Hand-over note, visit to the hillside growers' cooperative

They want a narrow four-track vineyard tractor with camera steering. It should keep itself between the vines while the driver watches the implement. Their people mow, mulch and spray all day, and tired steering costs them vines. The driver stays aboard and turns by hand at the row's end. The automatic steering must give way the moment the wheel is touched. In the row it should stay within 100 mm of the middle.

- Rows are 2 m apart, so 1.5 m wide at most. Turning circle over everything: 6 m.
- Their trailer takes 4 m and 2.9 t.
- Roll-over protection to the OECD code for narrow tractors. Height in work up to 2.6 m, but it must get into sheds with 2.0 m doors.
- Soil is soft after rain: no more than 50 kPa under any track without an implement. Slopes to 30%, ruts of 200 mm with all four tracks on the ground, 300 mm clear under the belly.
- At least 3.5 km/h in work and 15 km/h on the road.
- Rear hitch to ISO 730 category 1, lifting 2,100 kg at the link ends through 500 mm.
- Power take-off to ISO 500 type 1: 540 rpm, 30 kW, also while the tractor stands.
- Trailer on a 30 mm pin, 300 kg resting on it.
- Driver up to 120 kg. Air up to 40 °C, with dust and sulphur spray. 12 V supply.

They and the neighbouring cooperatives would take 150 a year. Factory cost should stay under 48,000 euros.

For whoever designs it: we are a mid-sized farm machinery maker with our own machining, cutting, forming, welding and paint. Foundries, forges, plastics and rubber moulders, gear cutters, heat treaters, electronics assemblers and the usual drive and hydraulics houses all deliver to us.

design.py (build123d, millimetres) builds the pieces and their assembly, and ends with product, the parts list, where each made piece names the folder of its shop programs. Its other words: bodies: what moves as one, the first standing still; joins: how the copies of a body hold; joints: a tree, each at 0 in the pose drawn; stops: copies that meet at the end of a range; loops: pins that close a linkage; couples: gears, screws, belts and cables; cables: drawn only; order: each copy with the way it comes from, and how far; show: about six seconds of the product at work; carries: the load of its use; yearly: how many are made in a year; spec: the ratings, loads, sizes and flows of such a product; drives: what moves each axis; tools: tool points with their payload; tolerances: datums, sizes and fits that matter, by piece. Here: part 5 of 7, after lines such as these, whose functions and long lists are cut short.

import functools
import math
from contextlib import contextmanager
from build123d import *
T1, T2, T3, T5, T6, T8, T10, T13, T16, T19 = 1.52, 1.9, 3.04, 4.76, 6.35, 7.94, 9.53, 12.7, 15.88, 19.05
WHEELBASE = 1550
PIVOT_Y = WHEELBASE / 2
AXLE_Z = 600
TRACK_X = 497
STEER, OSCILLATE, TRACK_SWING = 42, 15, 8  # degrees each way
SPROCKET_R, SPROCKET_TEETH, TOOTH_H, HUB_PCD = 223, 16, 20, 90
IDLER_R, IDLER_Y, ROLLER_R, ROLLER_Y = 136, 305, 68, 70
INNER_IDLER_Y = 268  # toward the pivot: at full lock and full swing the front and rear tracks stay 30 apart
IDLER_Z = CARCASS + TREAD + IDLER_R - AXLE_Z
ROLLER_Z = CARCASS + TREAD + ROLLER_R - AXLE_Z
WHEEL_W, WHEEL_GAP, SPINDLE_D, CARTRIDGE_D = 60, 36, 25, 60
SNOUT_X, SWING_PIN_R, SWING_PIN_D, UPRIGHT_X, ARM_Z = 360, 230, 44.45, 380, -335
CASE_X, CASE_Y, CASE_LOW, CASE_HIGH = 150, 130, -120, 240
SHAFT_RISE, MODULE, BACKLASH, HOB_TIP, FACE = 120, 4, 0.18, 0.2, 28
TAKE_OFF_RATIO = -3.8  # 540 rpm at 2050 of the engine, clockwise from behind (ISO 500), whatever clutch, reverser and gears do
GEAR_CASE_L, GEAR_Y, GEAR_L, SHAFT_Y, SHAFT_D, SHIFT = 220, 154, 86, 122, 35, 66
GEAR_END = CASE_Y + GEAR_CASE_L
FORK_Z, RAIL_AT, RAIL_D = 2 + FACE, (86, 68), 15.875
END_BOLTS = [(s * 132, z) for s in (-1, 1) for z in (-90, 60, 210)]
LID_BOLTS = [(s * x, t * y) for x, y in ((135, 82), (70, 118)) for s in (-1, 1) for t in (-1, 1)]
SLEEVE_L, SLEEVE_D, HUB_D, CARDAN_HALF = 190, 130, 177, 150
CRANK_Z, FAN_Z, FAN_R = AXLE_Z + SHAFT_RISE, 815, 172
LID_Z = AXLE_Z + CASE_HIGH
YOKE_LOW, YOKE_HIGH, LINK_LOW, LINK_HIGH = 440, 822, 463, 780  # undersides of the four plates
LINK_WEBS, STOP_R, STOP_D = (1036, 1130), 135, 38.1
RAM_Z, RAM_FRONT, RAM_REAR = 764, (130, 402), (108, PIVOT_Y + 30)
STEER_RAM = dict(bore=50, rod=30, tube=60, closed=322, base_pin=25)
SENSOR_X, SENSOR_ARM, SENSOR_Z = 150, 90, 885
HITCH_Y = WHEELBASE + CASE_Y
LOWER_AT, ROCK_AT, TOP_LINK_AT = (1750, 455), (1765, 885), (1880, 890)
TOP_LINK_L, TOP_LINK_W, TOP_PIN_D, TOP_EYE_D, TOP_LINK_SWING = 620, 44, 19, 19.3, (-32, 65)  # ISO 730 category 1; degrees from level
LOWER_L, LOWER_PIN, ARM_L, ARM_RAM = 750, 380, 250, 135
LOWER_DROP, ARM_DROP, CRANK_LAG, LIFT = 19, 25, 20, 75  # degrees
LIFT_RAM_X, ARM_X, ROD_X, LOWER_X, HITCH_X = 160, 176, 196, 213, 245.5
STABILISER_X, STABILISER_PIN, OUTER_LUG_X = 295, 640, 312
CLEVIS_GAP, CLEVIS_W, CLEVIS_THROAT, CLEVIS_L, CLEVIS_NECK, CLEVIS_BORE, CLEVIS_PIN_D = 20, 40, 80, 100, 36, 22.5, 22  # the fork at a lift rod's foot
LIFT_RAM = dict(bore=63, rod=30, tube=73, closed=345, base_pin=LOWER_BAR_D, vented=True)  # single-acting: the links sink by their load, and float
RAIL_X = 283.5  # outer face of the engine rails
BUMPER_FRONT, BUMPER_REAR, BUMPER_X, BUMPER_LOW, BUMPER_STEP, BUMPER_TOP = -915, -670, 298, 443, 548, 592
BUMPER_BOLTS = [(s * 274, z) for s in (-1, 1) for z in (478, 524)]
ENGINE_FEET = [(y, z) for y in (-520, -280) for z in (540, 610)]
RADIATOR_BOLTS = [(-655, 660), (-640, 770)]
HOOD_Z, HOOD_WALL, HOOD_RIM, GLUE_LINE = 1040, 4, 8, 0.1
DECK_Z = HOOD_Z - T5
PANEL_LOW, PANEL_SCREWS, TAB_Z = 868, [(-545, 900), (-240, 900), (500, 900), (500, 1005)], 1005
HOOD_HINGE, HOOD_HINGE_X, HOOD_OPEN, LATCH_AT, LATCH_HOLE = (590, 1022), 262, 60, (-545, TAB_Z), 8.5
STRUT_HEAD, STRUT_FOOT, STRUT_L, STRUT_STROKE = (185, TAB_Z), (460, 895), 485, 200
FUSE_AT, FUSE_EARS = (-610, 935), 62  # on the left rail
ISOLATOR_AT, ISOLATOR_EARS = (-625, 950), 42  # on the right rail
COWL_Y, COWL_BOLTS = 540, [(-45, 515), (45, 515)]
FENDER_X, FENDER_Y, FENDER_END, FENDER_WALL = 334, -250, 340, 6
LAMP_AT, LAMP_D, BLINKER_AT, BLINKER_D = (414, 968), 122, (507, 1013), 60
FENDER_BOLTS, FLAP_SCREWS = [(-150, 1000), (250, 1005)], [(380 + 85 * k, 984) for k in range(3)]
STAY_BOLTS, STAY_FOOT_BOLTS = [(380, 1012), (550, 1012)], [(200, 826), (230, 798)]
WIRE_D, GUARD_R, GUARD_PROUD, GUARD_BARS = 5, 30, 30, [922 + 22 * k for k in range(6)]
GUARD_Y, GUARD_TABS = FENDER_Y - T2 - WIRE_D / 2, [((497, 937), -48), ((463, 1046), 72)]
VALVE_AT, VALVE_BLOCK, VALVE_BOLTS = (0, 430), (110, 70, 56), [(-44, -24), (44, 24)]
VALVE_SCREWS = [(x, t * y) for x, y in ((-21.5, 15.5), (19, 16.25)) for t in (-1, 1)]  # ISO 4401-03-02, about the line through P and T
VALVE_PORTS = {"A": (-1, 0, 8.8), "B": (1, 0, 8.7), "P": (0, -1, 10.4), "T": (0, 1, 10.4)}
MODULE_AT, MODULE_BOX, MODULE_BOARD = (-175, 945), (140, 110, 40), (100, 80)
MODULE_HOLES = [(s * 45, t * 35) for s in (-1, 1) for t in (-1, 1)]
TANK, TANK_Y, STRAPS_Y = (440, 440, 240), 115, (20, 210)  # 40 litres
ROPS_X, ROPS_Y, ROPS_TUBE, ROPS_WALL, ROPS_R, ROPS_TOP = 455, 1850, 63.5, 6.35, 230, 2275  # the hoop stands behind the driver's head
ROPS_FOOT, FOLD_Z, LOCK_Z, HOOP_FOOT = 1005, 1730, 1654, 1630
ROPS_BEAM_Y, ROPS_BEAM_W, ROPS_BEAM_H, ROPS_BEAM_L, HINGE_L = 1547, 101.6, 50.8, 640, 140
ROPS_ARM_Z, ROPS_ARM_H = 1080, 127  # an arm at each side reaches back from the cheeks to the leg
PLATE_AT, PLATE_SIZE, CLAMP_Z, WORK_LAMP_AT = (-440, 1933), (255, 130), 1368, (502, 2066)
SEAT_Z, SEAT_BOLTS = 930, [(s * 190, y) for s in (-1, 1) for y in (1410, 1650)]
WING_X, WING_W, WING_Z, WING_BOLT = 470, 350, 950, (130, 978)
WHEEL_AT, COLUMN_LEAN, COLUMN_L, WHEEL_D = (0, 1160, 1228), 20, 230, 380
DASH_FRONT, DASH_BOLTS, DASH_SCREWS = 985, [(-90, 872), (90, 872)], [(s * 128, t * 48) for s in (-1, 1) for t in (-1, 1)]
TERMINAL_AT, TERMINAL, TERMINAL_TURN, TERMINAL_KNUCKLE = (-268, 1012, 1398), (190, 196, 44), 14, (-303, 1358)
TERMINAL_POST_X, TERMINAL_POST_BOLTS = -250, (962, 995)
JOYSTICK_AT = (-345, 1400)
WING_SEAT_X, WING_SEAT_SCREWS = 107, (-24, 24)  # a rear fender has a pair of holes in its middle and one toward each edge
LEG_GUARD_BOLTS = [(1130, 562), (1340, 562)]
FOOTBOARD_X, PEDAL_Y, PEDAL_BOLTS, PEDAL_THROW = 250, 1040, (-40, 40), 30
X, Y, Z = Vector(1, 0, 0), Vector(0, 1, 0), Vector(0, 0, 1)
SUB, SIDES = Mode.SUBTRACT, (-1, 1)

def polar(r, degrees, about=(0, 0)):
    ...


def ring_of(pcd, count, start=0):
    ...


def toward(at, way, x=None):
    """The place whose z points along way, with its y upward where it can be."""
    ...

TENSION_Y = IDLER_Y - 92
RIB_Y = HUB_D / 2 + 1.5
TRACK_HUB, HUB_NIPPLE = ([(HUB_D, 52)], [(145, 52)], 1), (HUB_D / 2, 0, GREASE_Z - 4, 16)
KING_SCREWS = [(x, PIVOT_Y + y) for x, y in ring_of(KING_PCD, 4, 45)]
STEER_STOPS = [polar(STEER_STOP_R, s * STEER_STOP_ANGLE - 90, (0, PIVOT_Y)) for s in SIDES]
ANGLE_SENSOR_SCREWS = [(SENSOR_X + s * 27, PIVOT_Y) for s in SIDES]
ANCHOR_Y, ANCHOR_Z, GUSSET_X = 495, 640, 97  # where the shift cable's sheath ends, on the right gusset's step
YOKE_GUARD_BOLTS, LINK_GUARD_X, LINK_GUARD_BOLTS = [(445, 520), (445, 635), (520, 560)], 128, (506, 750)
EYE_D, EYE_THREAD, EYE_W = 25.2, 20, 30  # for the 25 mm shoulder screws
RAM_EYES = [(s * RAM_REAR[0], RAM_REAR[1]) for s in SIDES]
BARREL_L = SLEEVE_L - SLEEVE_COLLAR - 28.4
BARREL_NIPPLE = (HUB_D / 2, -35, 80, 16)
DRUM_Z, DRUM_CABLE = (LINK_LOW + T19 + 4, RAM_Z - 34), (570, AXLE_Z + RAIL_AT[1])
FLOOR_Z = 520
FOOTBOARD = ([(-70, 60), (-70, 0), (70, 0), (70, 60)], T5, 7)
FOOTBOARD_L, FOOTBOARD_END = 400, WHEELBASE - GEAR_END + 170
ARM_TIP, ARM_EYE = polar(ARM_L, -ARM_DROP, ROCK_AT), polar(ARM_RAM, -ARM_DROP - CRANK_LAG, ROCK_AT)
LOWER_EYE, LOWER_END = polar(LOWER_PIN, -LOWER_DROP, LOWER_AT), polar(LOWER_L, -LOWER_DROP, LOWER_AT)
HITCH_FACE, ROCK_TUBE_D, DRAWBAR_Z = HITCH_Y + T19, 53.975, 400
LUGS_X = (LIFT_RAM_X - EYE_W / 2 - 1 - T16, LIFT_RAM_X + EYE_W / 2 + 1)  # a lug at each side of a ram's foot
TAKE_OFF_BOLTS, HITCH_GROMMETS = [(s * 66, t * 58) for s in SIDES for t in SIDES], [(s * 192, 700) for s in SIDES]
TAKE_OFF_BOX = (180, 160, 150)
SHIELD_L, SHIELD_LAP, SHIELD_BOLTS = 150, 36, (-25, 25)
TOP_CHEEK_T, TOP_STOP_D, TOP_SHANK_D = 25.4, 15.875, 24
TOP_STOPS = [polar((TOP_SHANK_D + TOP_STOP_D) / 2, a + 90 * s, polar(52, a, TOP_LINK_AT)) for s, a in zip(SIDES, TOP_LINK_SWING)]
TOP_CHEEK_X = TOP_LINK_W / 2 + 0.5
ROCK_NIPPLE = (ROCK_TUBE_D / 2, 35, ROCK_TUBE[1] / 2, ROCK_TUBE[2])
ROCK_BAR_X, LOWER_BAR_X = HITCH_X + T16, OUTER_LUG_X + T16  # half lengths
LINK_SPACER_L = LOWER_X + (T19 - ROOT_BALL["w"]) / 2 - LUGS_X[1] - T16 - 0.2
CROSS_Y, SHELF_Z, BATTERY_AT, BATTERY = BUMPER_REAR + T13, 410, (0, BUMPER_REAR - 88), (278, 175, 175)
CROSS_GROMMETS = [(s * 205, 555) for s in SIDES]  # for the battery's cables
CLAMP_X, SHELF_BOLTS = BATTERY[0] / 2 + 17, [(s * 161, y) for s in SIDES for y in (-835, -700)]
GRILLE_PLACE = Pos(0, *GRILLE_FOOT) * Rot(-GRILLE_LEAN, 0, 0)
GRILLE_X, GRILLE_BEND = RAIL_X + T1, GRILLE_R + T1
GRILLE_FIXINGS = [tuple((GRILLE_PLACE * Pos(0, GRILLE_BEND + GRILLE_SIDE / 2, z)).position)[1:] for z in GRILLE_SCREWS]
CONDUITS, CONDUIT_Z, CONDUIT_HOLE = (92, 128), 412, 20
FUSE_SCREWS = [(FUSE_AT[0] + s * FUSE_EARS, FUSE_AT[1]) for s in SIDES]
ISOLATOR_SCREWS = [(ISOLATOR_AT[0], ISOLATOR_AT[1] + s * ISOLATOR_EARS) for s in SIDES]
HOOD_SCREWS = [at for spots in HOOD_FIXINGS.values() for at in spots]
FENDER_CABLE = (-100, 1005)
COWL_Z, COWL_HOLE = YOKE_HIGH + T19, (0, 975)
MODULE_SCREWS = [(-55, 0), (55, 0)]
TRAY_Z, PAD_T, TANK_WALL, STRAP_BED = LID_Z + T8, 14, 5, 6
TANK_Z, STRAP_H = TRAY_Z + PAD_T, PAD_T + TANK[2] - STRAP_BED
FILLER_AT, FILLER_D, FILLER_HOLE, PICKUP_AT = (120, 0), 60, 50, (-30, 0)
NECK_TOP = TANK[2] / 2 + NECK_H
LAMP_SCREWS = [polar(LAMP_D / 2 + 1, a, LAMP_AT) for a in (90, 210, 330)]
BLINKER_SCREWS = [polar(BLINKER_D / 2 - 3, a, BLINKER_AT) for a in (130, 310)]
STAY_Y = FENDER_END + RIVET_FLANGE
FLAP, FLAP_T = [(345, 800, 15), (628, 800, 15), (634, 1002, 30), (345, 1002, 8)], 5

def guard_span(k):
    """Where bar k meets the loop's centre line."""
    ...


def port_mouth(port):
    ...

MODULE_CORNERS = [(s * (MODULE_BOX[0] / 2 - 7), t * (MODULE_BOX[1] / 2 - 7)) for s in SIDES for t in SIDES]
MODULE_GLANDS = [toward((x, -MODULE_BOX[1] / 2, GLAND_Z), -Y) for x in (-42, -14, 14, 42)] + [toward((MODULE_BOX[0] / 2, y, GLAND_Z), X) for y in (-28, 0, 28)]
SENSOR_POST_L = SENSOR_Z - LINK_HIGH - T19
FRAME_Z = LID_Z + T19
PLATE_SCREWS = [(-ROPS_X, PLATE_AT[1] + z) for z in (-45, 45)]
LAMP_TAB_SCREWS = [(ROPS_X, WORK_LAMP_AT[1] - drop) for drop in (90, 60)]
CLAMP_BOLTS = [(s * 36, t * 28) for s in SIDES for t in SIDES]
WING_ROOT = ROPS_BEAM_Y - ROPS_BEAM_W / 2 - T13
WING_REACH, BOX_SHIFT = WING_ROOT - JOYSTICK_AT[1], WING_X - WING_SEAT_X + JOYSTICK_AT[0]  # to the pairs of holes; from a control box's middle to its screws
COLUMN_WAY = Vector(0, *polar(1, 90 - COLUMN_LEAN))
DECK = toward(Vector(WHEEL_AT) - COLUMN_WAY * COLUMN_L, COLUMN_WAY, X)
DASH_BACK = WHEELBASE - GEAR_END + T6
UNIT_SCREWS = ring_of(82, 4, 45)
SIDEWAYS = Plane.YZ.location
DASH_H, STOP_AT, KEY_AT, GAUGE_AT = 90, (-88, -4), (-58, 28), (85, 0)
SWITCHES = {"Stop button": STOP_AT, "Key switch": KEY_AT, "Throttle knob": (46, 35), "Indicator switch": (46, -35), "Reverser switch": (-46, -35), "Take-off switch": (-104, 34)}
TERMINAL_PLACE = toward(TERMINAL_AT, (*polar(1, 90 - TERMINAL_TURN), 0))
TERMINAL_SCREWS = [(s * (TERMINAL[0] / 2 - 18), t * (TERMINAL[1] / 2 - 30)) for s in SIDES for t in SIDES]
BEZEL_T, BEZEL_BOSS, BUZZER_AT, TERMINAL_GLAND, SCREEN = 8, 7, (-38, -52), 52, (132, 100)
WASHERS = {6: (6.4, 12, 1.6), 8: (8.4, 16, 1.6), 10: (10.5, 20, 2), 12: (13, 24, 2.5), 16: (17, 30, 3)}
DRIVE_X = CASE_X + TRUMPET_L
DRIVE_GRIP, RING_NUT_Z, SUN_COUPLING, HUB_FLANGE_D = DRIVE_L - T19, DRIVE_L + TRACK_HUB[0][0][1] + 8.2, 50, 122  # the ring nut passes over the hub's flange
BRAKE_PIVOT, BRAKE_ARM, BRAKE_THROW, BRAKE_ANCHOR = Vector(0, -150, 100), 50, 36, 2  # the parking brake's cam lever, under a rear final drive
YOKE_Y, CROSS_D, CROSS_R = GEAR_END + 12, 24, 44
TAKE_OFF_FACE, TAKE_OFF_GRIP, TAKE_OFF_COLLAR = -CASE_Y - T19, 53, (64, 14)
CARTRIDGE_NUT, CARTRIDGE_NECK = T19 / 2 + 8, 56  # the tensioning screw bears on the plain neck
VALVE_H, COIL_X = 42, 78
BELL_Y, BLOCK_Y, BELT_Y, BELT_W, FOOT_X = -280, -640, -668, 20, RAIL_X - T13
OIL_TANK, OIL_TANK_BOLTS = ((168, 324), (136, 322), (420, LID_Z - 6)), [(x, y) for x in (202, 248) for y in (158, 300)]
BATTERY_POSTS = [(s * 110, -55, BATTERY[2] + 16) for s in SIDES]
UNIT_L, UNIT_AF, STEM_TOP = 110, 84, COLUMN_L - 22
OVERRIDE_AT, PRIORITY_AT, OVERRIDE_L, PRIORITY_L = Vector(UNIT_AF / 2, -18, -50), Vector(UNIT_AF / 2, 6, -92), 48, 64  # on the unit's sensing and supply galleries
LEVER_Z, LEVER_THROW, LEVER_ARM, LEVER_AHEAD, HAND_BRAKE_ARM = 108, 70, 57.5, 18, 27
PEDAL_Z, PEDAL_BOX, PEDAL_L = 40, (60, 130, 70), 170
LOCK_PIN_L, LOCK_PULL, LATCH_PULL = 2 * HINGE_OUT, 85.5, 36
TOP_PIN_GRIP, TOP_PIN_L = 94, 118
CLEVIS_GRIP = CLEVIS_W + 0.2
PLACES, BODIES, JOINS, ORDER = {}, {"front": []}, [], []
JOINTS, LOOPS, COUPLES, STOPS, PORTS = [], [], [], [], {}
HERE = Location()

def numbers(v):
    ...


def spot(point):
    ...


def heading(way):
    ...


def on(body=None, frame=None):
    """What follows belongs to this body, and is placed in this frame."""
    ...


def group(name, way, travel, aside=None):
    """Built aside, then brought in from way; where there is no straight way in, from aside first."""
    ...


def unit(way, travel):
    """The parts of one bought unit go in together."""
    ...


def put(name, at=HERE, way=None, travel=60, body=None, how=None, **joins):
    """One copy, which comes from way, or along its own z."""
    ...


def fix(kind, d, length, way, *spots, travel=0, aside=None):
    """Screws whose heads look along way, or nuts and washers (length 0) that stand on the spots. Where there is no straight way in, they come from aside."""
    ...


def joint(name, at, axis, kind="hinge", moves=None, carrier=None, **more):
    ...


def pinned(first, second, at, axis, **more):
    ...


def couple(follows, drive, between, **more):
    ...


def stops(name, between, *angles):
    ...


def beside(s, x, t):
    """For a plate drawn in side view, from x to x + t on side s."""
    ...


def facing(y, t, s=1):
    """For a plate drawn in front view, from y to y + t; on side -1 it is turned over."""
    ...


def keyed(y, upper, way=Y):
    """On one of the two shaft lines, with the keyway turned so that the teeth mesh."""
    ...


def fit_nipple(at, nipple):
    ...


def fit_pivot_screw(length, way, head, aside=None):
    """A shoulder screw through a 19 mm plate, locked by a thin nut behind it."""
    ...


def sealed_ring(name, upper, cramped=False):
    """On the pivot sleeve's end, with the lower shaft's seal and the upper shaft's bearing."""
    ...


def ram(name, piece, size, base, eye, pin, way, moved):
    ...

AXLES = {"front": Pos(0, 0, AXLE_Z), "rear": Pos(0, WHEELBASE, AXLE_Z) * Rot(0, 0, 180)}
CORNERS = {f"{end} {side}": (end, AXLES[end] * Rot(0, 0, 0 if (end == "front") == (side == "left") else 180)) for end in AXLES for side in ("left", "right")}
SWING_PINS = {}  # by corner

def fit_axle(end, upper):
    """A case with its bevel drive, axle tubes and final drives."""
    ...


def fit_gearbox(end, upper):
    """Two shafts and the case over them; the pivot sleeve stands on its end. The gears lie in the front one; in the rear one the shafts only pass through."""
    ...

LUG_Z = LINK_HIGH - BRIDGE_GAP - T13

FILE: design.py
def weld_yoke():
    plate = put("Front bulkhead", toward((0, GEAR_END, AXLE_Z), Y))
    low = put("Lower yoke plate", Pos(0, 0, YOKE_LOW), Y, weld=plate)
    for s, stop in zip(SIDES, STEER_STOPS):
        put("Steering stop", Pos(*stop, YOKE_LOW), weld=low)
        gusset = put("Yoke gusset", beside(s, GUSSET_X, T13), Y, weld=[plate, low])
        if s < 0:
            put("Cable anchor", facing(ANCHOR_Y, T10), Z, weld=gusset)
        put("Lower ram lug", Pos(s * RAM_FRONT[0], RAM_FRONT[1], LUG_Z), Y, weld=plate)
        put("Upper ram lug", Pos(s * RAM_FRONT[0], RAM_FRONT[1], LINK_HIGH), Y, weld=plate)
    rib = put("Yoke rib", beside(1, -T19 / 2, T19), Y, weld=plate)
    put("Upper yoke plate", Pos(0, 0, YOKE_HIGH), Y, weld=[plate, rib])


def weld_footboards():
    plate = put("Rear bulkhead", toward((0, WHEELBASE - GEAR_END, AXLE_Z), -Y))
    for s in SIDES:
        put("Footboard", toward((s * FOOTBOARD_X, FOOTBOARD_END, FLOOR_Z), -Y), Z, 400, weld=plate)


def fit_centre_link():
    start = WHEELBASE - GEAR_END - SLEEVE_L + 0.2
    with on("steer", HERE), group("centre link", -Y, 220):
        barrel = put("Link barrel", toward((0, start + 4, AXLE_Z), Y))
        webs = [put("Link web", toward((0, y, AXLE_Z), Y), Y * s, weld=barrel) for s, y in zip(SIDES, LINK_WEBS)]
        for s in SIDES:
            put("Stop pin", toward((s * STOP_R, LINK_WEBS[0], AXLE_Z), Y), travel=140, weld=webs)
        low = put("Lower link plate", Pos(0, 0, LINK_LOW), -Z, weld=webs)
        gussets = [put("Link gusset", beside(s, 80, T13), Z, 160, weld=webs) for s in SIDES]
        high = put("Upper link plate", Pos(0, 0, LINK_HIGH), weld=webs + gussets)
        for x, y in RAM_EYES:
            hanger = put("Ram block", Pos(x, y, LUG_Z + T13) * beside(1, -T19 / 2, T19), -Z, weld=high)
            put("Ram bridge", Pos(x, y, LUG_Z), -Z, weld=hanger)
        for z, way, plates in ((YOKE_LOW + T19 + T2, Z, low), (YOKE_HIGH - T2 - 0.5, -Z, high)):
            boss = put("King boss", toward((0, PIVOT_Y, z), way), -way, 90, weld=plates)
            put("King bush", toward((0, PIVOT_Y, z), way), -way, 45, press=boss)
        for y, way in ((start, Y), (start + BARREL_L + 8, -Y)):
            put("Pivot bush", toward((0, y, AXLE_Z), way), -way, 30, press=barrel)
        fit_nipple(toward((0, start + 4, AXLE_Z), Y), BARREL_NIPPLE)


def fit_cardan(name, shafts, rings, upper):
    """Across the pivot, between two shafts: the lower ones drive the rear axle, the upper ones the take-off."""
    crosses, own = [Vector(0, PIVOT_Y + s * CARDAN_HALF, AXLE_Z + SHAFT_RISE * upper) for s in SIDES], name.lower()
    pin, other = (Z, X) if upper else (X, Z)
    with on(frame=HERE), unit(-Y, 210):
        for end, shaft, ring, at in zip(AXLES, shafts, rings, crosses):
            put(f"{name} yoke", AXLES[end] * keyed(YOKE_Y, upper), body=shaft, press=ring)
            put(f"{name} cross", Plane(at, pin, Y).location, body=joint(f"{end} {own} cross", at, pin, carrier=shaft))
        put(f"{name} tube", Plane(crosses[0], pin, Y).location, body=joint(f"{own} tube", crosses[0], other, carrier=f"front {own} cross"))
        put(f"{name} bar", Plane(crosses[1], pin, -Y).location, body=joint(f"{own} bar", crosses[1], Y, "slide", carrier=f"{own} tube", range=[-32 if upper else -24, 5]))
        for s in SIDES:
            pinned(f"{own} bar", f"rear {own} cross", crosses[1] + other * (s * (25 if upper else 36)), other)

def fit_drum(s, side):
    wall = s * (GUSSET_X + T13 + T3)
    with on("steer"):
        put(f"{side.capitalize()} link guard", how={"path": [numbers(-Y * 1), numbers(X * s * 36), numbers(-Z * 330)]})
        fix("Bolt", 8, 16, -Y, *[(s * LINK_GUARD_X, LINK_WEBS[0] - T3, z) for z in LINK_GUARD_BOLTS])
    guard = put(f"{side.capitalize()} yoke guard", way=X * s, travel=100)
    fix("Bolt", 8, 16, X * s, *[(wall, *at) for at in YOKE_GUARD_BOLTS])
    if s < 0:
        put("Cable bush 24", toward((wall, *DRUM_CABLE), -X), travel=20, press=guard)


def fit_chassis():
    pivot = (0, PIVOT_Y, AXLE_Z)
    joint("steer", pivot, Z, range=[-STEER, STEER])
    for k, s in enumerate(SIDES):
        stops("steer", ["Lower link plate-1", f"Steering stop-{k + 1}"], s * STEER)
    joint("oscillation", pivot, Y, moves="rear", carrier="steer", range=[-OSCILLATE, OSCILLATE])
    stops("oscillation", ["Stop pin-1", "Rear bulkhead-1"], -OSCILLATE, OSCILLATE)
    with on("front", AXLES["front"]):
        fit_axle("front", "engine")
        rings = [fit_gearbox("front", "engine")]
        steadies = [sealed_ring("front sleeve ring", "engine")]
        put("Cable ferrule", toward((-RAIL_AT[0], ANCHOR_Y + T10, RAIL_AT[1]), Y), travel=14)
    put("Thrust washer", Pos(0, PIVOT_Y, YOKE_LOW + T19), Y, 120)
    with group("rear half", Y, 300), on("rear", AXLES["rear"]):
        take_off_ring = fit_axle("rear", "take-off drive")
        rings.append(fit_gearbox("rear", "take-off drive"))
        fit_centre_link()
        steadies.append(sealed_ring("rear sleeve ring", "take-off drive", True))
        fit_cardan("Cardan", ("front shaft", "rear shaft"), rings, False)
        fit_cardan("Upper cardan", ("engine", "take-off drive"), steadies, True)
    put("Thrust washer", Pos(0, PIVOT_Y, YOKE_HIGH - T2 - 0.5), -X, 160)
    for z, way in ((YOKE_LOW, -Z), (YOKE_HIGH + T19, Z)):
        put("King pin", toward(Vector(0, PIVOT_Y, z) + way * 14, -way), way, 70)
        fix("Bolt", 10, 30, way, *[Vector(x, y, z) + way * 14 for x, y in KING_SCREWS])
    for s, side in zip(SIDES, ("right", "left")):
        base, eye = (Vector(s * x, y, RAM_Z) for x, y in (RAM_FRONT, RAM_REAR))
        ram(f"{side} steering ram", "Steering ram", STEER_RAM, base, eye, Z * s, X * s, "steer")
        for body, at in (("front", base), ("steer", eye)):
            with on(body):
                fit_pivot_screw(45, -Z, (at.X, at.Y, LINK_HIGH - 45), X * s * 120)
        fit_drum(s, side)
    return take_off_ring


def fit_track(corner):
    """A frame that swings about the axle, four pairs of wheels, the sprocket and the track."""
    swing, wheels = joint(f"{corner} frame", (SNOUT_X, 0, 0), X, range=[-TRACK_SWING, TRACK_SWING]), []
    outer = math.copysign(1, heading(Y)[1] * (spot((0, 0, 0))[1] - PIVOT_Y))  # the side of the idler that lies away from the pivot
    plane = Pos(TRACK_X, 0, 0) * Rot(0, 0, 90 - 90 * outer)
    with on(swing), group(swing, X, 170):
        boss = put("Track hub", toward((SNOUT_X + 4, 0, 0), X))
        upright = put("Track upright", beside(1, UPRIGHT_X, T19), weld=boss)
        arm = put("Track arm", toward((UPRIGHT_X + T19, 0, ARM_Z), X), weld=upright)
        for y in (-RIB_Y - T13, RIB_Y):
            put("Track rib", Pos(UPRIGHT_X + T19, 0, 0) * facing(y, T13), X, weld=upright)
        beam = put("Track beam", plane * beside(1, -T19 / 2, T19), X, weld=arm)
        put("Tension block", facing(outer * (TENSION_Y + T19 / 2) - T19 / 2, T19) * Pos(TRACK_X + T19 / 2, IDLER_Z), X, weld=beam)
        for x, way in ((SNOUT_X, X), (SNOUT_X + TRACK_HUB[0][0][1] + 8, -X)):
            put("Pivot bush", toward((x, 0, 0), way), -way, 30, press=boss)
        fit_nipple(toward((SNOUT_X + 4, 0, 0), X), HUB_NIPPLE)
        axles = [("Idler wheel", outer * IDLER_Y, IDLER_Z), ("Idler wheel", -outer * INNER_IDLER_Y, IDLER_Z), ("Track roller", ROLLER_Y, ROLLER_Z), ("Track roller", -ROLLER_Y, ROLLER_Z)]
        for k, (_, y, z) in enumerate(axles):
            with unit(-X, 140):
                put("Axle cartridge", toward((TRACK_X, y, z), X))
                put("Axle spindle", toward((TRACK_X, y, z), X), body=joint(f"{corner} wheel {k + 1}", (TRACK_X, y, z), X))
            put("Cartridge nut", toward((TRACK_X + T19 / 2, y, z), X), travel=120)
        fix("Thin nut", 12, 0, Y * -outer, (TRACK_X + T19 / 2 + 14, outer * TENSION_Y, IDLER_Z))
        fix("Bolt", 12, 80, Y * -outer, (TRACK_X + T19 / 2 + 14, outer * (IDLER_Y - CARTRIDGE_NECK / 2 - 80), IDLER_Z), travel=70)
        for k, (name, y, z) in enumerate(axles):
            with on(f"{corner} wheel {k + 1}"):
                for s in SIDES:
                    wheels.append(put(name, toward((TRACK_X + s * WHEEL_GAP, y, z), X * s), travel=95))
                    put("Flange nut", toward((TRACK_X + s * (WHEEL_GAP + WHEEL_W), y, z), X * s), travel=30)
    stops(swing, [upright, SWING_PINS[corner]], -TRACK_SWING, TRACK_SWING)
    put("Ring nut", toward((DRIVE_X + RING_NUT_Z, 0, 0), X), travel=100)
    with on(f"{corner} sprocket"):
        sprocket = put("Sprocket", toward((TRACK_X - T19 / 2, 0, 0), X), travel=30)
        fix("Bolt", 16, 40, X, *[(TRACK_X + T19 / 2, y, z) for y, z in ring_of(HUB_PCD, 6)])
    track = put("Rubber track", plane * toward((0, 0, 0), X), body=swing, how={"in_place": "wound"})  # endless: levered on with the outer idler run in
    for k, wheel in enumerate(wheels[::2]):
        couple(f"{corner} wheel {k + 1}", f"{corner} sprocket", [wheel, sprocket], belt=track)


def fit_pivot_bar(name, at, half):
    put(name, toward((-half, *at), X), travel=2 * half + 20)
    for s in SIDES:
        put("Bar cap", toward((s * half, *at), X * s))
        fix("Bolt", 12, 25, X * s, (s * (half + T5), *at))


TAKE_OFF_PLACE = AXLES["rear"] * keyed(0, True)


def fit_take_off(ring):
    """The clutch lets go when the dash's switch is off, or the driver leaves a tractor that isn't parked. It is drawn engaged"""
    with unit(Y, 320):
        case = put("Take-off case", TAKE_OFF_PLACE)
        drum = put("Take-off input", TAKE_OFF_PLACE, body="take-off drive", press=ring)
        stub = put("Take-off shaft", TAKE_OFF_PLACE, body=joint("take-off", TAKE_OFF_PLACE.position, Y))
    couple("take-off", "take-off drive", [stub, drum], ratio=1 / TAKE_OFF_RATIO, unit=True)
    fix("Cap screw", 12, 70, Y, *[(x, HITCH_FACE + TAKE_OFF_GRIP, CRANK_Z + z) for x, z in TAKE_OFF_BOLTS], travel=180)
    lap = HITCH_FACE + TAKE_OFF_BOX[2] - SHIELD_LAP
    put("Take-off shield", toward((0, lap, CRANK_Z), Y))
    for s in SIDES:
        fix("Bolt", 8, 16, X * s, *[(s * (TAKE_OFF_BOX[0] / 2 + T3), lap + SHIELD_LAP / 2, CRANK_Z + z) for z in SHIELD_BOLTS])
    put("Take-off cap", TAKE_OFF_PLACE, Y, 120, press=case)


def fit_lower_link(s, side):
    """With its stabiliser it is a stiff triangle that turns about the lower bar. Screwing the stabiliser in or out swings it 5 degrees each way on its
    balls, 65 at the end, to pass over an implement's pins; it is drawn as set"""
    link, at = joint(f"{side} lower link", (s * LOWER_X, *LOWER_AT), X), Pos(0, *LOWER_AT) * beside(s, LOWER_X, T19) * Rot(0, 0, -LOWER_DROP)
    hanger, slope = joint(f"{side} lift rod", (s * ROD_X, *ARM_TIP), X, carrier="lift"), math.degrees(math.atan2(LOWER_EYE[1] - ARM_TIP[1], LOWER_EYE[0] - ARM_TIP[0]))
    foot = Vector(s * (LOWER_X + T19 / 2), *LOWER_EYE)
    pinned(hanger, link, foot, X)
    with on(link):
        with group(link, Y, 100):
            plate = put("Lower link", at)
            for eye, ball, x in (("Root eye", "Root ball", 0), ("Link eye", "Hitch ball", LOWER_L)):
                with unit(X * s, 40):
                    put(eye, at * Pos(x, 0, T19 / 2), weld=plate)
                    put(ball, at * Pos(x, 0, T19 / 2))
            down = Vector(0, *polar(1, slope))
            put("Lift rod", Plane((s * ROD_X, *ARM_TIP), down, X * s).location, -down, 120, hanger)
            clevis = put("Clevis pin", toward(foot - X * (s * CLEVIS_W / 2), X * -s), body=hanger)
            put("Circlip", toward(foot + X * (s * (CLEVIS_GRIP - CLEVIS_W / 2)), X * s), travel=10, body=hanger, snap=clevis)
        put("Stabiliser", Plane((s * STABILISER_X, *LOWER_AT), (0, *polar(1, -LOWER_DROP)), X * s).location, Z, 120)
        pin = polar(STABILISER_PIN, -LOWER_DROP, LOWER_AT)
        fix("Bolt", 20, 50, X * s, (s * (LOWER_X + T19 + 16), *pin))  # clamps the stabiliser's ball
        put("Thin nut M20", toward((s * LOWER_X, *pin), X * -s), travel=20)
    for x in (ROCK_BAR_X + 0.4, ROCK_BAR_X + LINK_SPACER_L + 0.8):
        put("Link spacer", toward((s * x, *LOWER_AT), X * s), -Z, 60)


def fit_top_link(rests):
    low, high = TOP_LINK_SWING
    swing, head = joint("top link", (0, *TOP_LINK_AT), X, range=[0, high - low], holds_by="hand"), toward((TOP_CHEEK_X + TOP_CHEEK_T, *TOP_LINK_AT), X)
    link = put("Top link", Plane((0, *TOP_LINK_AT), X, (0, *polar(1, low))).location, Vector(0, *polar(1, (low + high) / 2)), 120, swing)
    for rest, angle in zip(rests, (0, high - low)):
        stops(swing, [link, rest], angle)
    put("Top link pin", head, travel=TOP_PIN_L + 2)
    fix("Lock nut", 16, 0, -X, (-TOP_CHEEK_X - TOP_CHEEK_T, *TOP_LINK_AT))


def fit_lift(take_off_ring):
    rock, crank_x = (0, *ROCK_AT), LIFT_RAM_X - EYE_W / 2 - 1 - T19
    with group("hitch", Y, 140):
        plate = put("Hitch plate", toward((0, HITCH_Y, AXLE_Z), Y))
        tongue = put("Drawbar", Pos(0, 0, DRAWBAR_Z), Y, weld=plate)
        for s in SIDES:
            put("Hitch cheek", beside(s, HITCH_X, T16), X * s, weld=[plate, tongue])
            for x in LUGS_X:
                put("Hitch lug", beside(s, x, T16), Z, weld=[plate, tongue])
            put("Hitch lug", beside(s, OUTER_LUG_X, T16), Z, weld=plate)
        cheeks = [put("Top link cheek", beside(s, TOP_CHEEK_X, TOP_CHEEK_T), Y, weld=plate) for s in SIDES]
        rests = [put("Top link stop", toward((-TOP_CHEEK_X - TOP_CHEEK_T, *at), X), travel=110, weld=cheeks) for at in TOP_STOPS]
    fix("Bolt", 16, 40, Y, *[(x, HITCH_FACE, AXLE_Z + z) for x, z in END_BOLTS])
    for x, z in HITCH_GROMMETS:
        put("Cable bush 24", toward((x, HITCH_FACE, z), Y), press=plate)
    fit_take_off(take_off_ring)
    fit_top_link(rests)
    with on(joint("lift", rock, X, range=[0, LIFT])), group("rock shaft", Z, 160):
        tube = put("Rock tube", toward((0.5 - HITCH_X, *ROCK_AT), X))
        for s in SIDES:
            for name, x in (("Ram crank", crank_x), ("Lift arm", ARM_X)):
                put(name, Pos(rock) * beside(s, x, T19) * Rot(0, 0, -ARM_DROP), X * s, 120, weld=tube)
        fit_nipple(toward((0.5 - HITCH_X, *ROCK_AT), X), ROCK_NIPPLE)
    fit_pivot_bar("Rock bar", ROCK_AT, ROCK_BAR_X)
    for s, side in zip(SIDES, ("right", "left")):
        ram(f"{side} lift ram", "Lift ram", LIFT_RAM, Vector(s * LIFT_RAM_X, *LOWER_AT), Vector(s * LIFT_RAM_X, *ARM_EYE), X, Y, "lift")
        put("Link spacer", toward((s * (LUGS_X[1] + T16), *LOWER_AT), X * s), Y, 100)
        fit_lower_link(s, side)
    fit_pivot_bar("Lower bar", LOWER_AT, LOWER_BAR_X)
    with on("lift"):
        for s in SIDES:
            fit_pivot_screw(52, X * s, (s * (crank_x + T19 + 52), *ARM_EYE))
            fit_pivot_screw(18, X * s, (s * (ARM_X + T19 + 18), *ARM_TIP))


# ---------------------------------------------------------------- putting together: driver's place

JOYSTICK_SEAT, SHIFT_SEAT = Vector(*JOYSTICK_AT, WING_Z + T5), Vector(-JOYSTICK_AT[0], JOYSTICK_AT[1] - LEVER_AHEAD, WING_Z + T5)
HAND_BRAKE_SEAT = SHIFT_SEAT + X * WING_SEAT_X
TAIL_SEATS = {s: Vector(s * (WING_X + WING_SEAT_X), 2 * ROPS_BEAM_Y - JOYSTICK_AT[1], WING_Z + T5) for s in SIDES}
BRAKED = [corner for corner, (end, _) in CORNERS.items() if end == "rear"]


def fit_shift_lever():
    pivot = SHIFT_SEAT + Z * LEVER_Z
    with unit(Z, 60):
        put("Shift box", Pos(SHIFT_SEAT))
        lever = joint("shift lever", pivot, X, range=[0, LEVER_THROW], holds_by=["Shift lever-1", "Shift box-1"])
        put("Shift lever", Pos(pivot) * Rot(-LEVER_THROW / 2, 0, 0), body=lever)
    COUPLES.append({"follows": "gear shift", "drive": lever, "ratio": SHIFT / LEVER_THROW, "cable": True})


def fit_hand_brake():
    """Its ratchet holds two cables, which press the rear final drives' discs together without oil."""
    pivot = HAND_BRAKE_SEAT + Z * LEVER_Z
    with unit(Z, 60):
        put("Hand brake box", Pos(HAND_BRAKE_SEAT))
        lever = joint("hand brake", pivot, -X, range=[0, LEVER_THROW], holds_by=["Hand brake lever-1", "Hand brake box-1"])
        put("Hand brake lever", Pos(pivot) * Rot(LEVER_THROW / 2, 0, 0), body=lever)
    COUPLES.extend({"follows": f"{corner} brake", "drive": lever, "ratio": BRAKE_THROW / LEVER_THROW, "cable": True} for corner in BRAKED)


def fit_wing(s, way):
    """A rear fender's half: the front one has the leg guard and the controls, the rear one the tail lamp."""
    y, guard_x = ROPS_BEAM_Y + way.Y * (ROPS_BEAM_Y - WING_ROOT), FOOTBOARD_X + FOOTBOARD[0][-1][0]
    under = lambda *xs: fix("Bolt", 6, 12, -Z, *[(s * x, y + way.Y * WING_REACH + v, WING_Z) for x in xs for v in WING_SEAT_SCREWS])
    with group(f"rear fender {len(PLACES.get('Rear fender', [])) + 1}", way, 40):
        wing = put("Rear fender", Plane((s * WING_X, y, WING_Z), way, way.cross(Z)).location)
        if way.Y > 0:
            with unit(Z, 20):
                put("Tail lamp", Pos(TAIL_SEATS[s]))
                put("Tail lamp lens", Pos(TAIL_SEATS[s]))
            under(WING_X + WING_SEAT_X)
        else:
            put("Leg guard", beside(s, guard_x, T3), -Z, weld=wing)
            if s < 0:
                put("Joystick box", Pos(JOYSTICK_SEAT))
            else:
                fit_shift_lever()
                fit_hand_brake()
            under(WING_X - WING_SEAT_X, *[WING_X] * (s > 0))
    fix("Bolt", 8, 16, way, *[Vector(s * WING_X + t * WING_BOLT[0], y, WING_BOLT[1]) + way * T5 for t in SIDES])
    if way.Y < 0:
        fix("Button screw", 8, 20, X * s, *[(s * (guard_x + T3), *at) for at in LEG_GUARD_BOLTS])
        fix("Lock nut", 8, 0, X * -s, *[(s * (guard_x - T5), *at) for at in LEG_GUARD_BOLTS], travel=16, aside=Y * -450)


PEDAL_SEATS = {name: Vector(s * FOOTBOARD_X, PEDAL_Y, FLOOR_Z + T5) for s, name in zip(SIDES, ("brake pedal", "clutch pedal"))}


def fit_pedals():
    for k, (name, seat) in enumerate(PEDAL_SEATS.items()):
        pair, pivot = [f"Pedal-{k + 1}", f"Pedal box-{k + 1}"], seat + Z * PEDAL_Z
        with unit(Z, 300):
            put("Pedal box", Pos(seat))
            put("Pedal", Pos(pivot) * Rot(-PEDAL_THROW / 2, 0, 0), body=joint(name, pivot, X, range=[0, PEDAL_THROW], holds_by=pair))
        put("Toe board", Pos(seat.X, 0, 0) * SIDEWAYS, -Z, 200)
        fix("Bolt", 8, 20, -Z, *[seat + (0, y, -2 * T5) for y in PEDAL_BOLTS])


def fit_roll_bar():
    front, back, hinges = ROPS_Y - ROPS_TUBE / 2, ROPS_Y + ROPS_TUBE / 2, []
    with group("roll bar frame", Z, 150):
        lid = put("Rear lid", Pos(0, WHEELBASE, LID_Z))
        cheeks = [put(name, facing(y, T13), Z, weld=lid) for name, y in (("Roll bar cheek", WING_ROOT), ("Roll bar rear cheek", ROPS_BEAM_Y + ROPS_BEAM_W / 2))]
        put("Roll bar beam", toward((-ROPS_BEAM_L / 2, ROPS_BEAM_Y, SEAT_Z - ROPS_BEAM_H / 2), X), Z, 300, weld=cheeks)
        for s in SIDES:
            put("Seat rail", Pos(s * SEAT_BOLTS[-1][0], 0, SEAT_Z), weld=cheeks)
            arm = put("Roll bar arm", toward((s * ROPS_X, WING_ROOT + T13, ROPS_ARM_Z), Y), travel=140, weld=cheeks)
            leg = put("Roll bar leg", Pos(s * ROPS_X, ROPS_Y, ROPS_FOOT), Y, weld=arm)
            hinges.append(put("Roll bar hinge", Pos(s * ROPS_X, ROPS_Y, FOLD_Z) * Rot(0, 0, 180), Y, 80, weld=leg))
    fix("Bolt", 12, 35, Z, *[(x, WHEELBASE + y, FRAME_Z) for x, y in LID_BOLTS])
    locks = {f"{side} lock pin": s for s, side in zip(SIDES, ("right", "left"))}
    joint("roll bar", (0, ROPS_Y, FOLD_Z), -X, range=[0, 90], holds_by=["Roll bar-1", hinges[0]], after=dict.fromkeys(locks, LOCK_PULL))
    stops("roll bar", ["Roll bar-1", hinges[0]], 0, 90)
    with on("roll bar"):
        with group("roll bar hoop", Z, 150):
            hoop = put("Roll bar", Pos(0, ROPS_Y, 0))
            for s in SIDES:
                put("Hinge pad", Pos(s * ROPS_X, 0, 0) * facing(front - T5, T5), weld=hoop)
        put("Number plate", facing(front - T1, T1))
        fix("Bolt", 6, 80, -Y, *[(x, front - T1, z) for x, z in PLATE_SCREWS])
        put("Lamp tab", facing(front - T5, T5))
        fix("Bolt", 6, 80, -Y, *[(x, front - T5, z) for x, z in LAMP_TAB_SCREWS])
        fix("Lock nut", 6, 0, Y, *[(x, back, z) for x, z in PLATE_SCREWS + LAMP_TAB_SCREWS])
        with unit(Y, 40):
            for name in ("Work lamp", "Work lamp rim"):
                put(name, toward((WORK_LAMP_AT[0], front, WORK_LAMP_AT[1]), Y))
        fix("Lock nut", 8, 0, -Y, (WORK_LAMP_AT[0], front - T5, WORK_LAMP_AT[1]))
    for name, s in locks.items():
        inside, outside = s * (ROPS_X - LOCK_PIN_L / 2), s * (ROPS_X + LOCK_PIN_L / 2)
        fix("Bolt", 16, 100, X * s, (outside, ROPS_Y, FOLD_Z))
        fix("Lock nut", 16, 0, X * -s, (inside, ROPS_Y, FOLD_Z))
        put("Lock pin", toward((outside, ROPS_Y, LOCK_Z), X * s), travel=95, body=joint(name, (outside, ROPS_Y, LOCK_Z), X * s, "slide", range=[0, LOCK_PULL], comes_out=True))
    for y, way in ((front, -Y), (back, Y)):
        put("Leg clamp", toward((-ROPS_X, y, CLAMP_Z), way))
    fix("Bolt", 6, 85, -Y, *[(x - ROPS_X, front - T5, CLAMP_Z + z) for x, z in CLAMP_BOLTS])
    fix("Lock nut", 6, 0, Y, *[(x - ROPS_X, back + T5, CLAMP_Z + z) for x, z in CLAMP_BOLTS])
    for way in (-Y, Y):
        for s in SIDES:
            fit_wing(s, way)
    put("Seat", way=Z)
    fix("Bolt", 8, 25, -Z, *[(x, y, SEAT_Z) for x, y in SEAT_BOLTS])


def fit_gland(at, wall):
    put("Cable gland", at, travel=12)
    put("Gland nut", at * Pos(0, 0, -wall) * Rot(180, 0, 0), travel=6)


def fit_dash():
    with group("dash", Z, 260):
        plate = put("Dash plate", SIDEWAYS)
        with on(frame=DECK):
            for at in (STOP_AT, KEY_AT, GAUGE_AT):
                put("Cable bush 24", Pos(at), press=plate)
            with unit(-Z, 240):
                put("Steering unit")
                # It steers by oil, about 21 degrees for one, so no couple joins it to the pivot
                put("Steering shaft", body=joint("steering wheel", (0, 0, COLUMN_L), COLUMN_WAY))
            fix("Bolt", 8, 20, Z, *[(x, y, 0) for x, y in UNIT_SCREWS])
            put("Override switch", toward(OVERRIDE_AT, X), travel=12)
            put("Priority valve", toward(PRIORITY_AT, X), travel=14)
            with group("dash cover", Z, 240):
                put("Dash cover")
                for name, at in (*SWITCHES.items(), ("Engine gauge", GAUGE_AT)):
                    put(name, Pos(*at, DASH_H))
                    put("Switch nut" if name in SWITCHES else "Gauge nut", toward((*at, DASH_H - 3), -Z))
            fix("Tapping screw", 4.2, 16, -Z, *[(x, y, -T6) for x, y in DASH_SCREWS])
            with on("steering wheel"):
                wheel = put("Steering wheel")
                put("Wheel washer", Pos(0, 0, STEM_TOP), travel=30)
                fix("Lock nut", 12, 0, Z, (0, 0, STEM_TOP + 3))
                put("Wheel cap", Pos(0, 0, COLUMN_L), press=wheel)
    fix("Bolt", 12, 25, Y, *[(x, DASH_BACK, z) for x, z in DASH_BOLTS])
    put("Terminal post", facing(DASH_FRONT - T19, T19))
    fix("Bolt", 8, 35, -Y, *[(TERMINAL_POST_X, DASH_FRONT - T19, z) for z in TERMINAL_POST_BOLTS])
    fix("Lock nut", 8, 0, Y, *[(TERMINAL_POST_X, DASH_FRONT + T6, z) for z in TERMINAL_POST_BOLTS])
    with group("terminal", Y, 40):
        case = put("Terminal case", TERMINAL_PLACE)
        put("Insert M8", toward((TERMINAL_KNUCKLE[0], DASH_FRONT, TERMINAL_KNUCKLE[1]), -Y), press=case)
        with on(frame=TERMINAL_PLACE):
            depth = TERMINAL[2] - BEZEL_T
            put("Buzzer", toward((*BUZZER_AT, 0), -Z))
            put("Buzzer nut", Pos(*BUZZER_AT, 4))
            fit_gland(toward((TERMINAL_GLAND, -TERMINAL[1] / 2, 21), -Y), 3)
            with group("terminal front", Z, 30):
                bezel = put("Terminal bezel", Pos(0, 0, depth))
                put("Display", Pos(0, 0, depth), -Z, glue=bezel)
            fix("Tapping screw", 4.2, 16, -Z, *[(u, v, depth - BEZEL_BOSS - 4) for u, v in TERMINAL_SCREWS], travel=45)
    fix("Bolt", 8, 30, -Y, (TERMINAL_KNUCKLE[0], DASH_FRONT - T19, TERMINAL_KNUCKLE[1]))


# ---------------------------------------------------------------- putting together: nose, hood and kit

BATTERY_Z, VALVE_PLACE = SHELF_Z + T10, Pos(*VALVE_AT, COWL_Z)
FUSE_PLACE = toward((FOOT_X, *FUSE_AT), -X)
ISOLATOR_PLACE = toward((-FOOT_X, *ISOLATOR_AT), X)
PLUS_AT, MINUS_AT = (Vector(x, BATTERY_AT[1] + y, BATTERY_Z + BATTERY[2]) for x, y, _ in BATTERY_POSTS)
MODULE_PLACE = toward((MODULE_AT[0], COWL_Y - T3, MODULE_AT[1]), -Y)


def fit_cradle():
    """The battery goes up into the bumper on its shelf, and comes down again with four bolts."""
    with group("cradle", -Y, 520):
        cross = put("Cross plate", facing(BUMPER_REAR, T13))
        put("Battery rim", Pos(0, 0, BATTERY_Z), -Y, weld=cross)
        for x, z in CROSS_GROMMETS:
            put("Cable bush 24", toward((x, CROSS_Y, z), Y), press=cross)
        for s in SIDES:
            put("Side rail", beside(s, FOOT_X, T13), X * s, weld=cross)
            put("Battery clamp", Pos(s * CLAMP_X, BATTERY_AT[1], BATTERY_Z + T13) * Rot(0, 0, 90 - 90 * s))
            fix("Bolt", 8, 16, Z, (s * CLAMP_X, BATTERY_AT[1], BATTERY_Z + T13 + T5))
    for s in SIDES:
        fix("Bolt", 16, 35, X * s, *[(s * RAIL_X, y, z) for y, z in ENGINE_FEET])
    put("Fuse box", FUSE_PLACE, travel=20)
    fix("Bolt", 6, 16, -X, *[(FOOT_X - 5, y, z) for y, z in FUSE_SCREWS])
    put("Battery switch", ISOLATOR_PLACE, travel=20)
    fix("Bolt", 6, 16, X, *[(5 - FOOT_X, y, z) for y, z in ISOLATOR_SCREWS], travel=70, aside=Y * -200)
    put("Bumper", way=-Y, travel=220)
    fix("Bolt", 16, 30, Y, *[(x, CROSS_Y, z) for x, z in BUMPER_BOLTS])
    put("Radiator", way=-Y, travel=200)
    for s in SIDES:
        fix("Bolt", 8, 25, X * s, *[(s * RAIL_X, y, z) for y, z in RADIATOR_BOLTS])
    with group("battery", -Z, 260):
        put("Battery shelf", Pos(0, 0, SHELF_Z))
        battery = put("Battery", Pos(*BATTERY_AT, BATTERY_Z))
        for name, at in (("Plus clamp", PLUS_AT), ("Minus clamp", MINUS_AT)):
            put(name, Pos(at), travel=20, clamp=battery)
    fix("Bolt", 8, 20, -Z, *[(x, y, SHELF_Z) for x, y in SHELF_BOLTS])

def fit_tank():
    with group("front lid", Z, 80):
        lid = put("Front lid", Pos(0, 0, LID_Z))
        put("Heat shield", Pos(0, 0, TRAY_Z) * facing(5 - CASE_Y, T3), Z, weld=lid)
        for s in SIDES:
            put("Stay lug", facing(STAY_Y - T13, T13, s), -Z, weld=lid)
    fix("Bolt", 12, 25, Z, *[(x, y, TRAY_Z) for x, y in LID_BOLTS])
    put("Oil tank", how={"path": [numbers(-Z * 2), numbers(X * 300)]})
    fix("Bolt", 8, 20, Z, *[(x, y, TRAY_Z) for x, y in OIL_TANK_BOLTS])
    for s in SIDES:
        put("Tank pad", Pos(s * 168, TANK_Y, TRAY_Z), glue=lid)
    with group("tank", Z, 60):
        at = Pos(0, TANK_Y, TANK_Z + TANK[2] / 2)
        tank = put("Fuel tank", at)
        for name, spot, travel in (("Fuel cap", FILLER_AT, 60), ("Fuel pickup", PICKUP_AT, 260)):
            put("Tank neck", at * Pos(*spot, NECK_TOP), weld=tank)
            put(name, at * Pos(*spot, NECK_TOP), travel=travel)
    for y in STRAPS_Y:
        put("Tank strap", toward((0, y, TRAY_Z), -Y), Z, 300)
        fix("Cap screw", 8, 10, Z, *[(s * (TANK[0] / 2 + 22), y, TRAY_Z + T1) for s in SIDES])


STRUT_LUG_X = RAIL_X - T3 - T13


def fit_steering_kit():
    with on(frame=VALVE_PLACE):
        with group("valve block", Z, 80):
            put("Valve block")
            for port in VALVE_PORTS:
                put("Tee fitting", toward(*port_mouth(port)))
        fix("Cap screw", 8, 70, Z, *[(x, y, VALVE_BLOCK[2]) for x, y in VALVE_BOLTS])
        put("Steering valve", Pos(0, 0, VALVE_BLOCK[2]))
        fix("Cap screw", 5, 50, Z, *[(x, y, VALVE_BLOCK[2] + VALVE_H) for x, y in VALVE_SCREWS])
    with group("cowl", Y, 120):
        wall = put("Cowl")
        put("Cowl foot", SIDEWAYS, -Y, weld=wall)
        put("Strut lug", Pos(0, *STRUT_FOOT) * beside(-1, STRUT_LUG_X, T13), X, weld=wall)
        for s in SIDES:
            put("Hinge bracket", Pos(0, *HOOD_HINGE) * beside(s, HOOD_HINGE_X, T6), Y, weld=wall)
        put("Cable bush 90", toward((COWL_HOLE[0], COWL_Y, COWL_HOLE[1]), Y), press=wall)
        with group("steering module", -Y, 60), on(frame=MODULE_PLACE):
            box = put("Module box")
            for x, y in MODULE_SCREWS:
                put("Insert M6", toward((x, y, 0), -Z), press=box)
            put("Steering board", Pos(0, 0, 12))
            fix("Tapping screw", 2.9, 9.5, Z, *[(x, y, 13.6) for x, y in MODULE_HOLES])
            for at in MODULE_GLANDS:
                fit_gland(at, 3)
            put("Module lid", Pos(0, 0, MODULE_BOX[2]))
            fix("Tapping screw", 2.9, 9.5, Z, *[(x, y, MODULE_BOX[2] + T3) for x, y in MODULE_CORNERS])
        fix("Button screw", 6, 10, Y, *[(MODULE_AT[0] + x, COWL_Y, MODULE_AT[1] + z) for x, z in MODULE_SCREWS])
    fix("Bolt", 8, 20, Z, *[(x, y, COWL_Z + T5) for x, y in COWL_BOLTS])
    seat, post = Pos(SENSOR_X, PIVOT_Y, COWL_Z), Vector(0, PIVOT_Y + SENSOR_ARM, SENSOR_Z)
    with unit(Z, 30):
        put("Angle sensor", seat)
        put("Sensor lever", seat, body=joint("sensor lever", seat.position, Z))
    fix("Cap screw", 5, 16, Z, *[(x, y, COWL_Z + 5) for x, y in ANGLE_SENSOR_SCREWS])
    with on("steer"):
        fix("Stud", 8, 30, Z, (post.X, post.Y, LINK_HIGH + 30))
        put("Sensor post", Pos(post - Z * SENSOR_POST_L))
        put("Sensor link", Pos(post), body=joint("sensor link", post, Z))
        fix("Shoulder screw", 8, 10, Z, post + Z * 10, travel=24)
    with on("sensor lever"):
        fix("Shoulder screw", 8, 10, Z, post + (SENSOR_X, 0, 10), travel=24)
    pinned("sensor link", "sensor lever", post + X * SENSOR_X, Z)


def fit_fender(s, side):
    with group(f"{side} lamp guard", -Y, 40):
        hoop = put("Guard loop", facing(GUARD_Y, 0, s))
        bars = [put(f"Guard bar {k + 1}", Pos(min(s * x for x in guard_span(k)), GUARD_Y - WIRE_D / 2, z), -Y, weld=hoop) for k, z in enumerate(GUARD_BARS)]
        put("Guard rim", facing(GUARD_Y - GUARD_PROUD - 1.5 * WIRE_D, 0, s), -Y, weld=bars[:4] + bars[5:])
        for (x, z), angle in GUARD_TABS:
            put("Guard tab", facing(FENDER_Y - T2, T2, s) * Pos(x, z) * Rot(0, 0, angle), Y, weld=hoop)
    fix("Tapping screw", 2.9, 9.5, -Y, *[(s * x, FENDER_Y - T2, z) for (x, z), _ in GUARD_TABS])


def fit_sides():
    with group("grille", -Y, 260):
        sheet = put("Grille", GRILLE_PLACE)
        for x in CONDUITS:
            put("Cable bush 20", GRILLE_PLACE * toward((x, 0, CONDUIT_Z), -Y), press=sheet)
        put("Hood badge", GRILLE_PLACE * toward((0, 0, 445), -Y), glue=sheet)
    for s, side in zip(SIDES, ("right", "left")):
        fix("Button screw", 6, 12, X * s, *[(s * GRILLE_X, y, z) for y, z in GRILLE_FIXINGS])
        with group(f"{side} side panel", X * s, 400):
            shell = put(f"{side.capitalize()} fender")
            for y, z in FENDER_BOLTS:
                put("Rivet nut", toward((s * FENDER_X, y, z), X * -s), crimp=shell)
                put("Fender spacer", toward((s * (RAIL_X + T3), y, z), X * s), X * -s)
            for x, z in STAY_BOLTS:
                put("Rivet nut", toward((s * x, FENDER_END, z), Y), crimp=shell)
            for name, (x, z), turn, screws in (("Head lamp", LAMP_AT, 0, LAMP_SCREWS), ("Indicator", BLINKER_AT, 90 + s * 40, BLINKER_SCREWS)):
                with unit(-Y, 70):
                    for part in (name, name + " lens"):
                        put(part, toward((s * x, FENDER_Y, z), -Y) * Rot(0, 0, turn))
                fix("Tapping screw", 2.9, 9.5, -Y, *[(s * u, FENDER_Y - 3, v) for u, v in screws])
            fit_fender(s, side)
            panel = put("Side panel", beside(s, RAIL_X, T3), X * -s)
            put("Cable bush 14", toward((s * RAIL_X, *FENDER_CABLE), X * -s), press=panel)
            fix("Bolt", 8, 65, X * -s, *[(s * RAIL_X, y, z) for y, z in FENDER_BOLTS])
        for length, spots in ((12, PANEL_SCREWS[:2]), (16, PANEL_SCREWS[2:])):
            fix("Button screw", 6, length, X * s, *[(s * (RAIL_X + T3), y, z) for y, z in spots])
        fix("Lock nut", 6, 0, X * -s, *[(s * (RAIL_X - T3), y, z) for y, z in PANEL_SCREWS[2:]], travel=12)
        with group(f"{side} fender stay", Y, 40):
            put("Fender stay", facing(STAY_Y, T6, s))
            put("Mud flap", facing(STAY_Y + T6, FLAP_T, s), Y)
            fix("Washer", 6, 0, Y, *[(s * x, STAY_Y + T6 + 0.8 * FLAP_T, z) for x, z in FLAP_SCREWS])
            fix("Button screw", 6, 12, Y, *[(s * x, STAY_Y + T6 + 0.8 * FLAP_T + WASHERS[6][2], z) for x, z in FLAP_SCREWS])
        fix("Bolt", 8, 20, Y, *[(s * x, STAY_Y + T6, z) for x, z in STAY_BOLTS + STAY_FOOT_BOLTS])


def fit_hood():
    """It is hinged at the cowl, pinned shut at the rails and lifted by a gas spring."""
    pins = {f"{side} latch pin": s for s, side in zip(SIDES, ("right", "left"))}
    head, foot = (Vector(5.5 - STRUT_LUG_X, *at) for at in (STRUT_HEAD, STRUT_FOOT))
    along, length = (foot - head).normalized(), (foot - head).length
    hood = joint("hood", (0, *HOOD_HINGE), -X, range=[0, HOOD_OPEN], holds_by=["Hood strut-1", "Hood strut rod-1"], after=dict.fromkeys(pins, LATCH_PULL))
    stops(hood, ["Hood frame-1", "Side rail-1"], 0)
    stops(hood, ["Hinge leaf-1", "Cowl-1"], HOOD_OPEN)
    with on(hood), group("hood", Z, 220):
        frame = put("Hood frame", Pos(0, 0, DECK_Z))
        for s in SIDES:
            put("Hood tab", Pos(0, *LATCH_AT) * beside(s, FOOT_X - 1 - T13, T13), -Z, weld=frame)
            put("Hinge leaf", Pos(0, *HOOD_HINGE) * beside(s, HOOD_HINGE_X - 0.5 - T6, T6), -Z, weld=frame)
        put("Strut lug", Pos(0, *STRUT_HEAD) * beside(-1, STRUT_LUG_X, T13), -Z, weld=frame)
        with group("hood shell", Z, 30):
            flange = put("Hood flange", Pos(0, 0, HOOD_Z))
            for x, y in HOOD_SCREWS:
                put("Insert M6", Pos(x, y, HOOD_Z + HOOD_RIM), travel=12, press=flange)
            put("Hood", Pos(0, 0, HOOD_Z + GLUE_LINE), glue=flange)
        with unit(-Z, 20):
            for x, y in HOOD_SCREWS:
                put("Hood washer", Pos(x, y, HOOD_Z - 10))
        fix("Shoulder screw", 8, 10, -Z, *[(x, y, HOOD_Z - 10) for x, y in HOOD_SCREWS], travel=24)  # their shoulders leave the shell free to slide
        with unit(-Z, 60):
            put("Hood strut", Plane(head, X, along).location, body=joint("hood strut", head, X))
            slide = joint("hood strut rod", foot, along, "slide", carrier="hood strut", range=[round(STRUT_L - s - length, 2) for s in (STRUT_STROKE, 0)])
            put("Hood strut rod", Plane(foot, X, along).location, body=slide)
        fix("Shoulder screw", 8, 12, X, head + X * 6.5, travel=25)
    fix("Shoulder screw", 8, 12, X, foot + X * 6.5, travel=25)
    pinned(slide, "front", foot, X)
    for name, s in pins.items():
        fix("Bolt", 8, 25, X * s, (s * (HOOD_HINGE_X + T6), *HOOD_HINGE))
        fix("Lock nut", 8, 0, X * -s, (s * (HOOD_HINGE_X - 0.5 - T6), *HOOD_HINGE))
        at = (s * (RAIL_X + T3), *LATCH_AT)
        put("Latch pin", toward(at, X * s), travel=45, body=joint(name, at, X * s, "slide", range=[0, LATCH_PULL], comes_out=True))
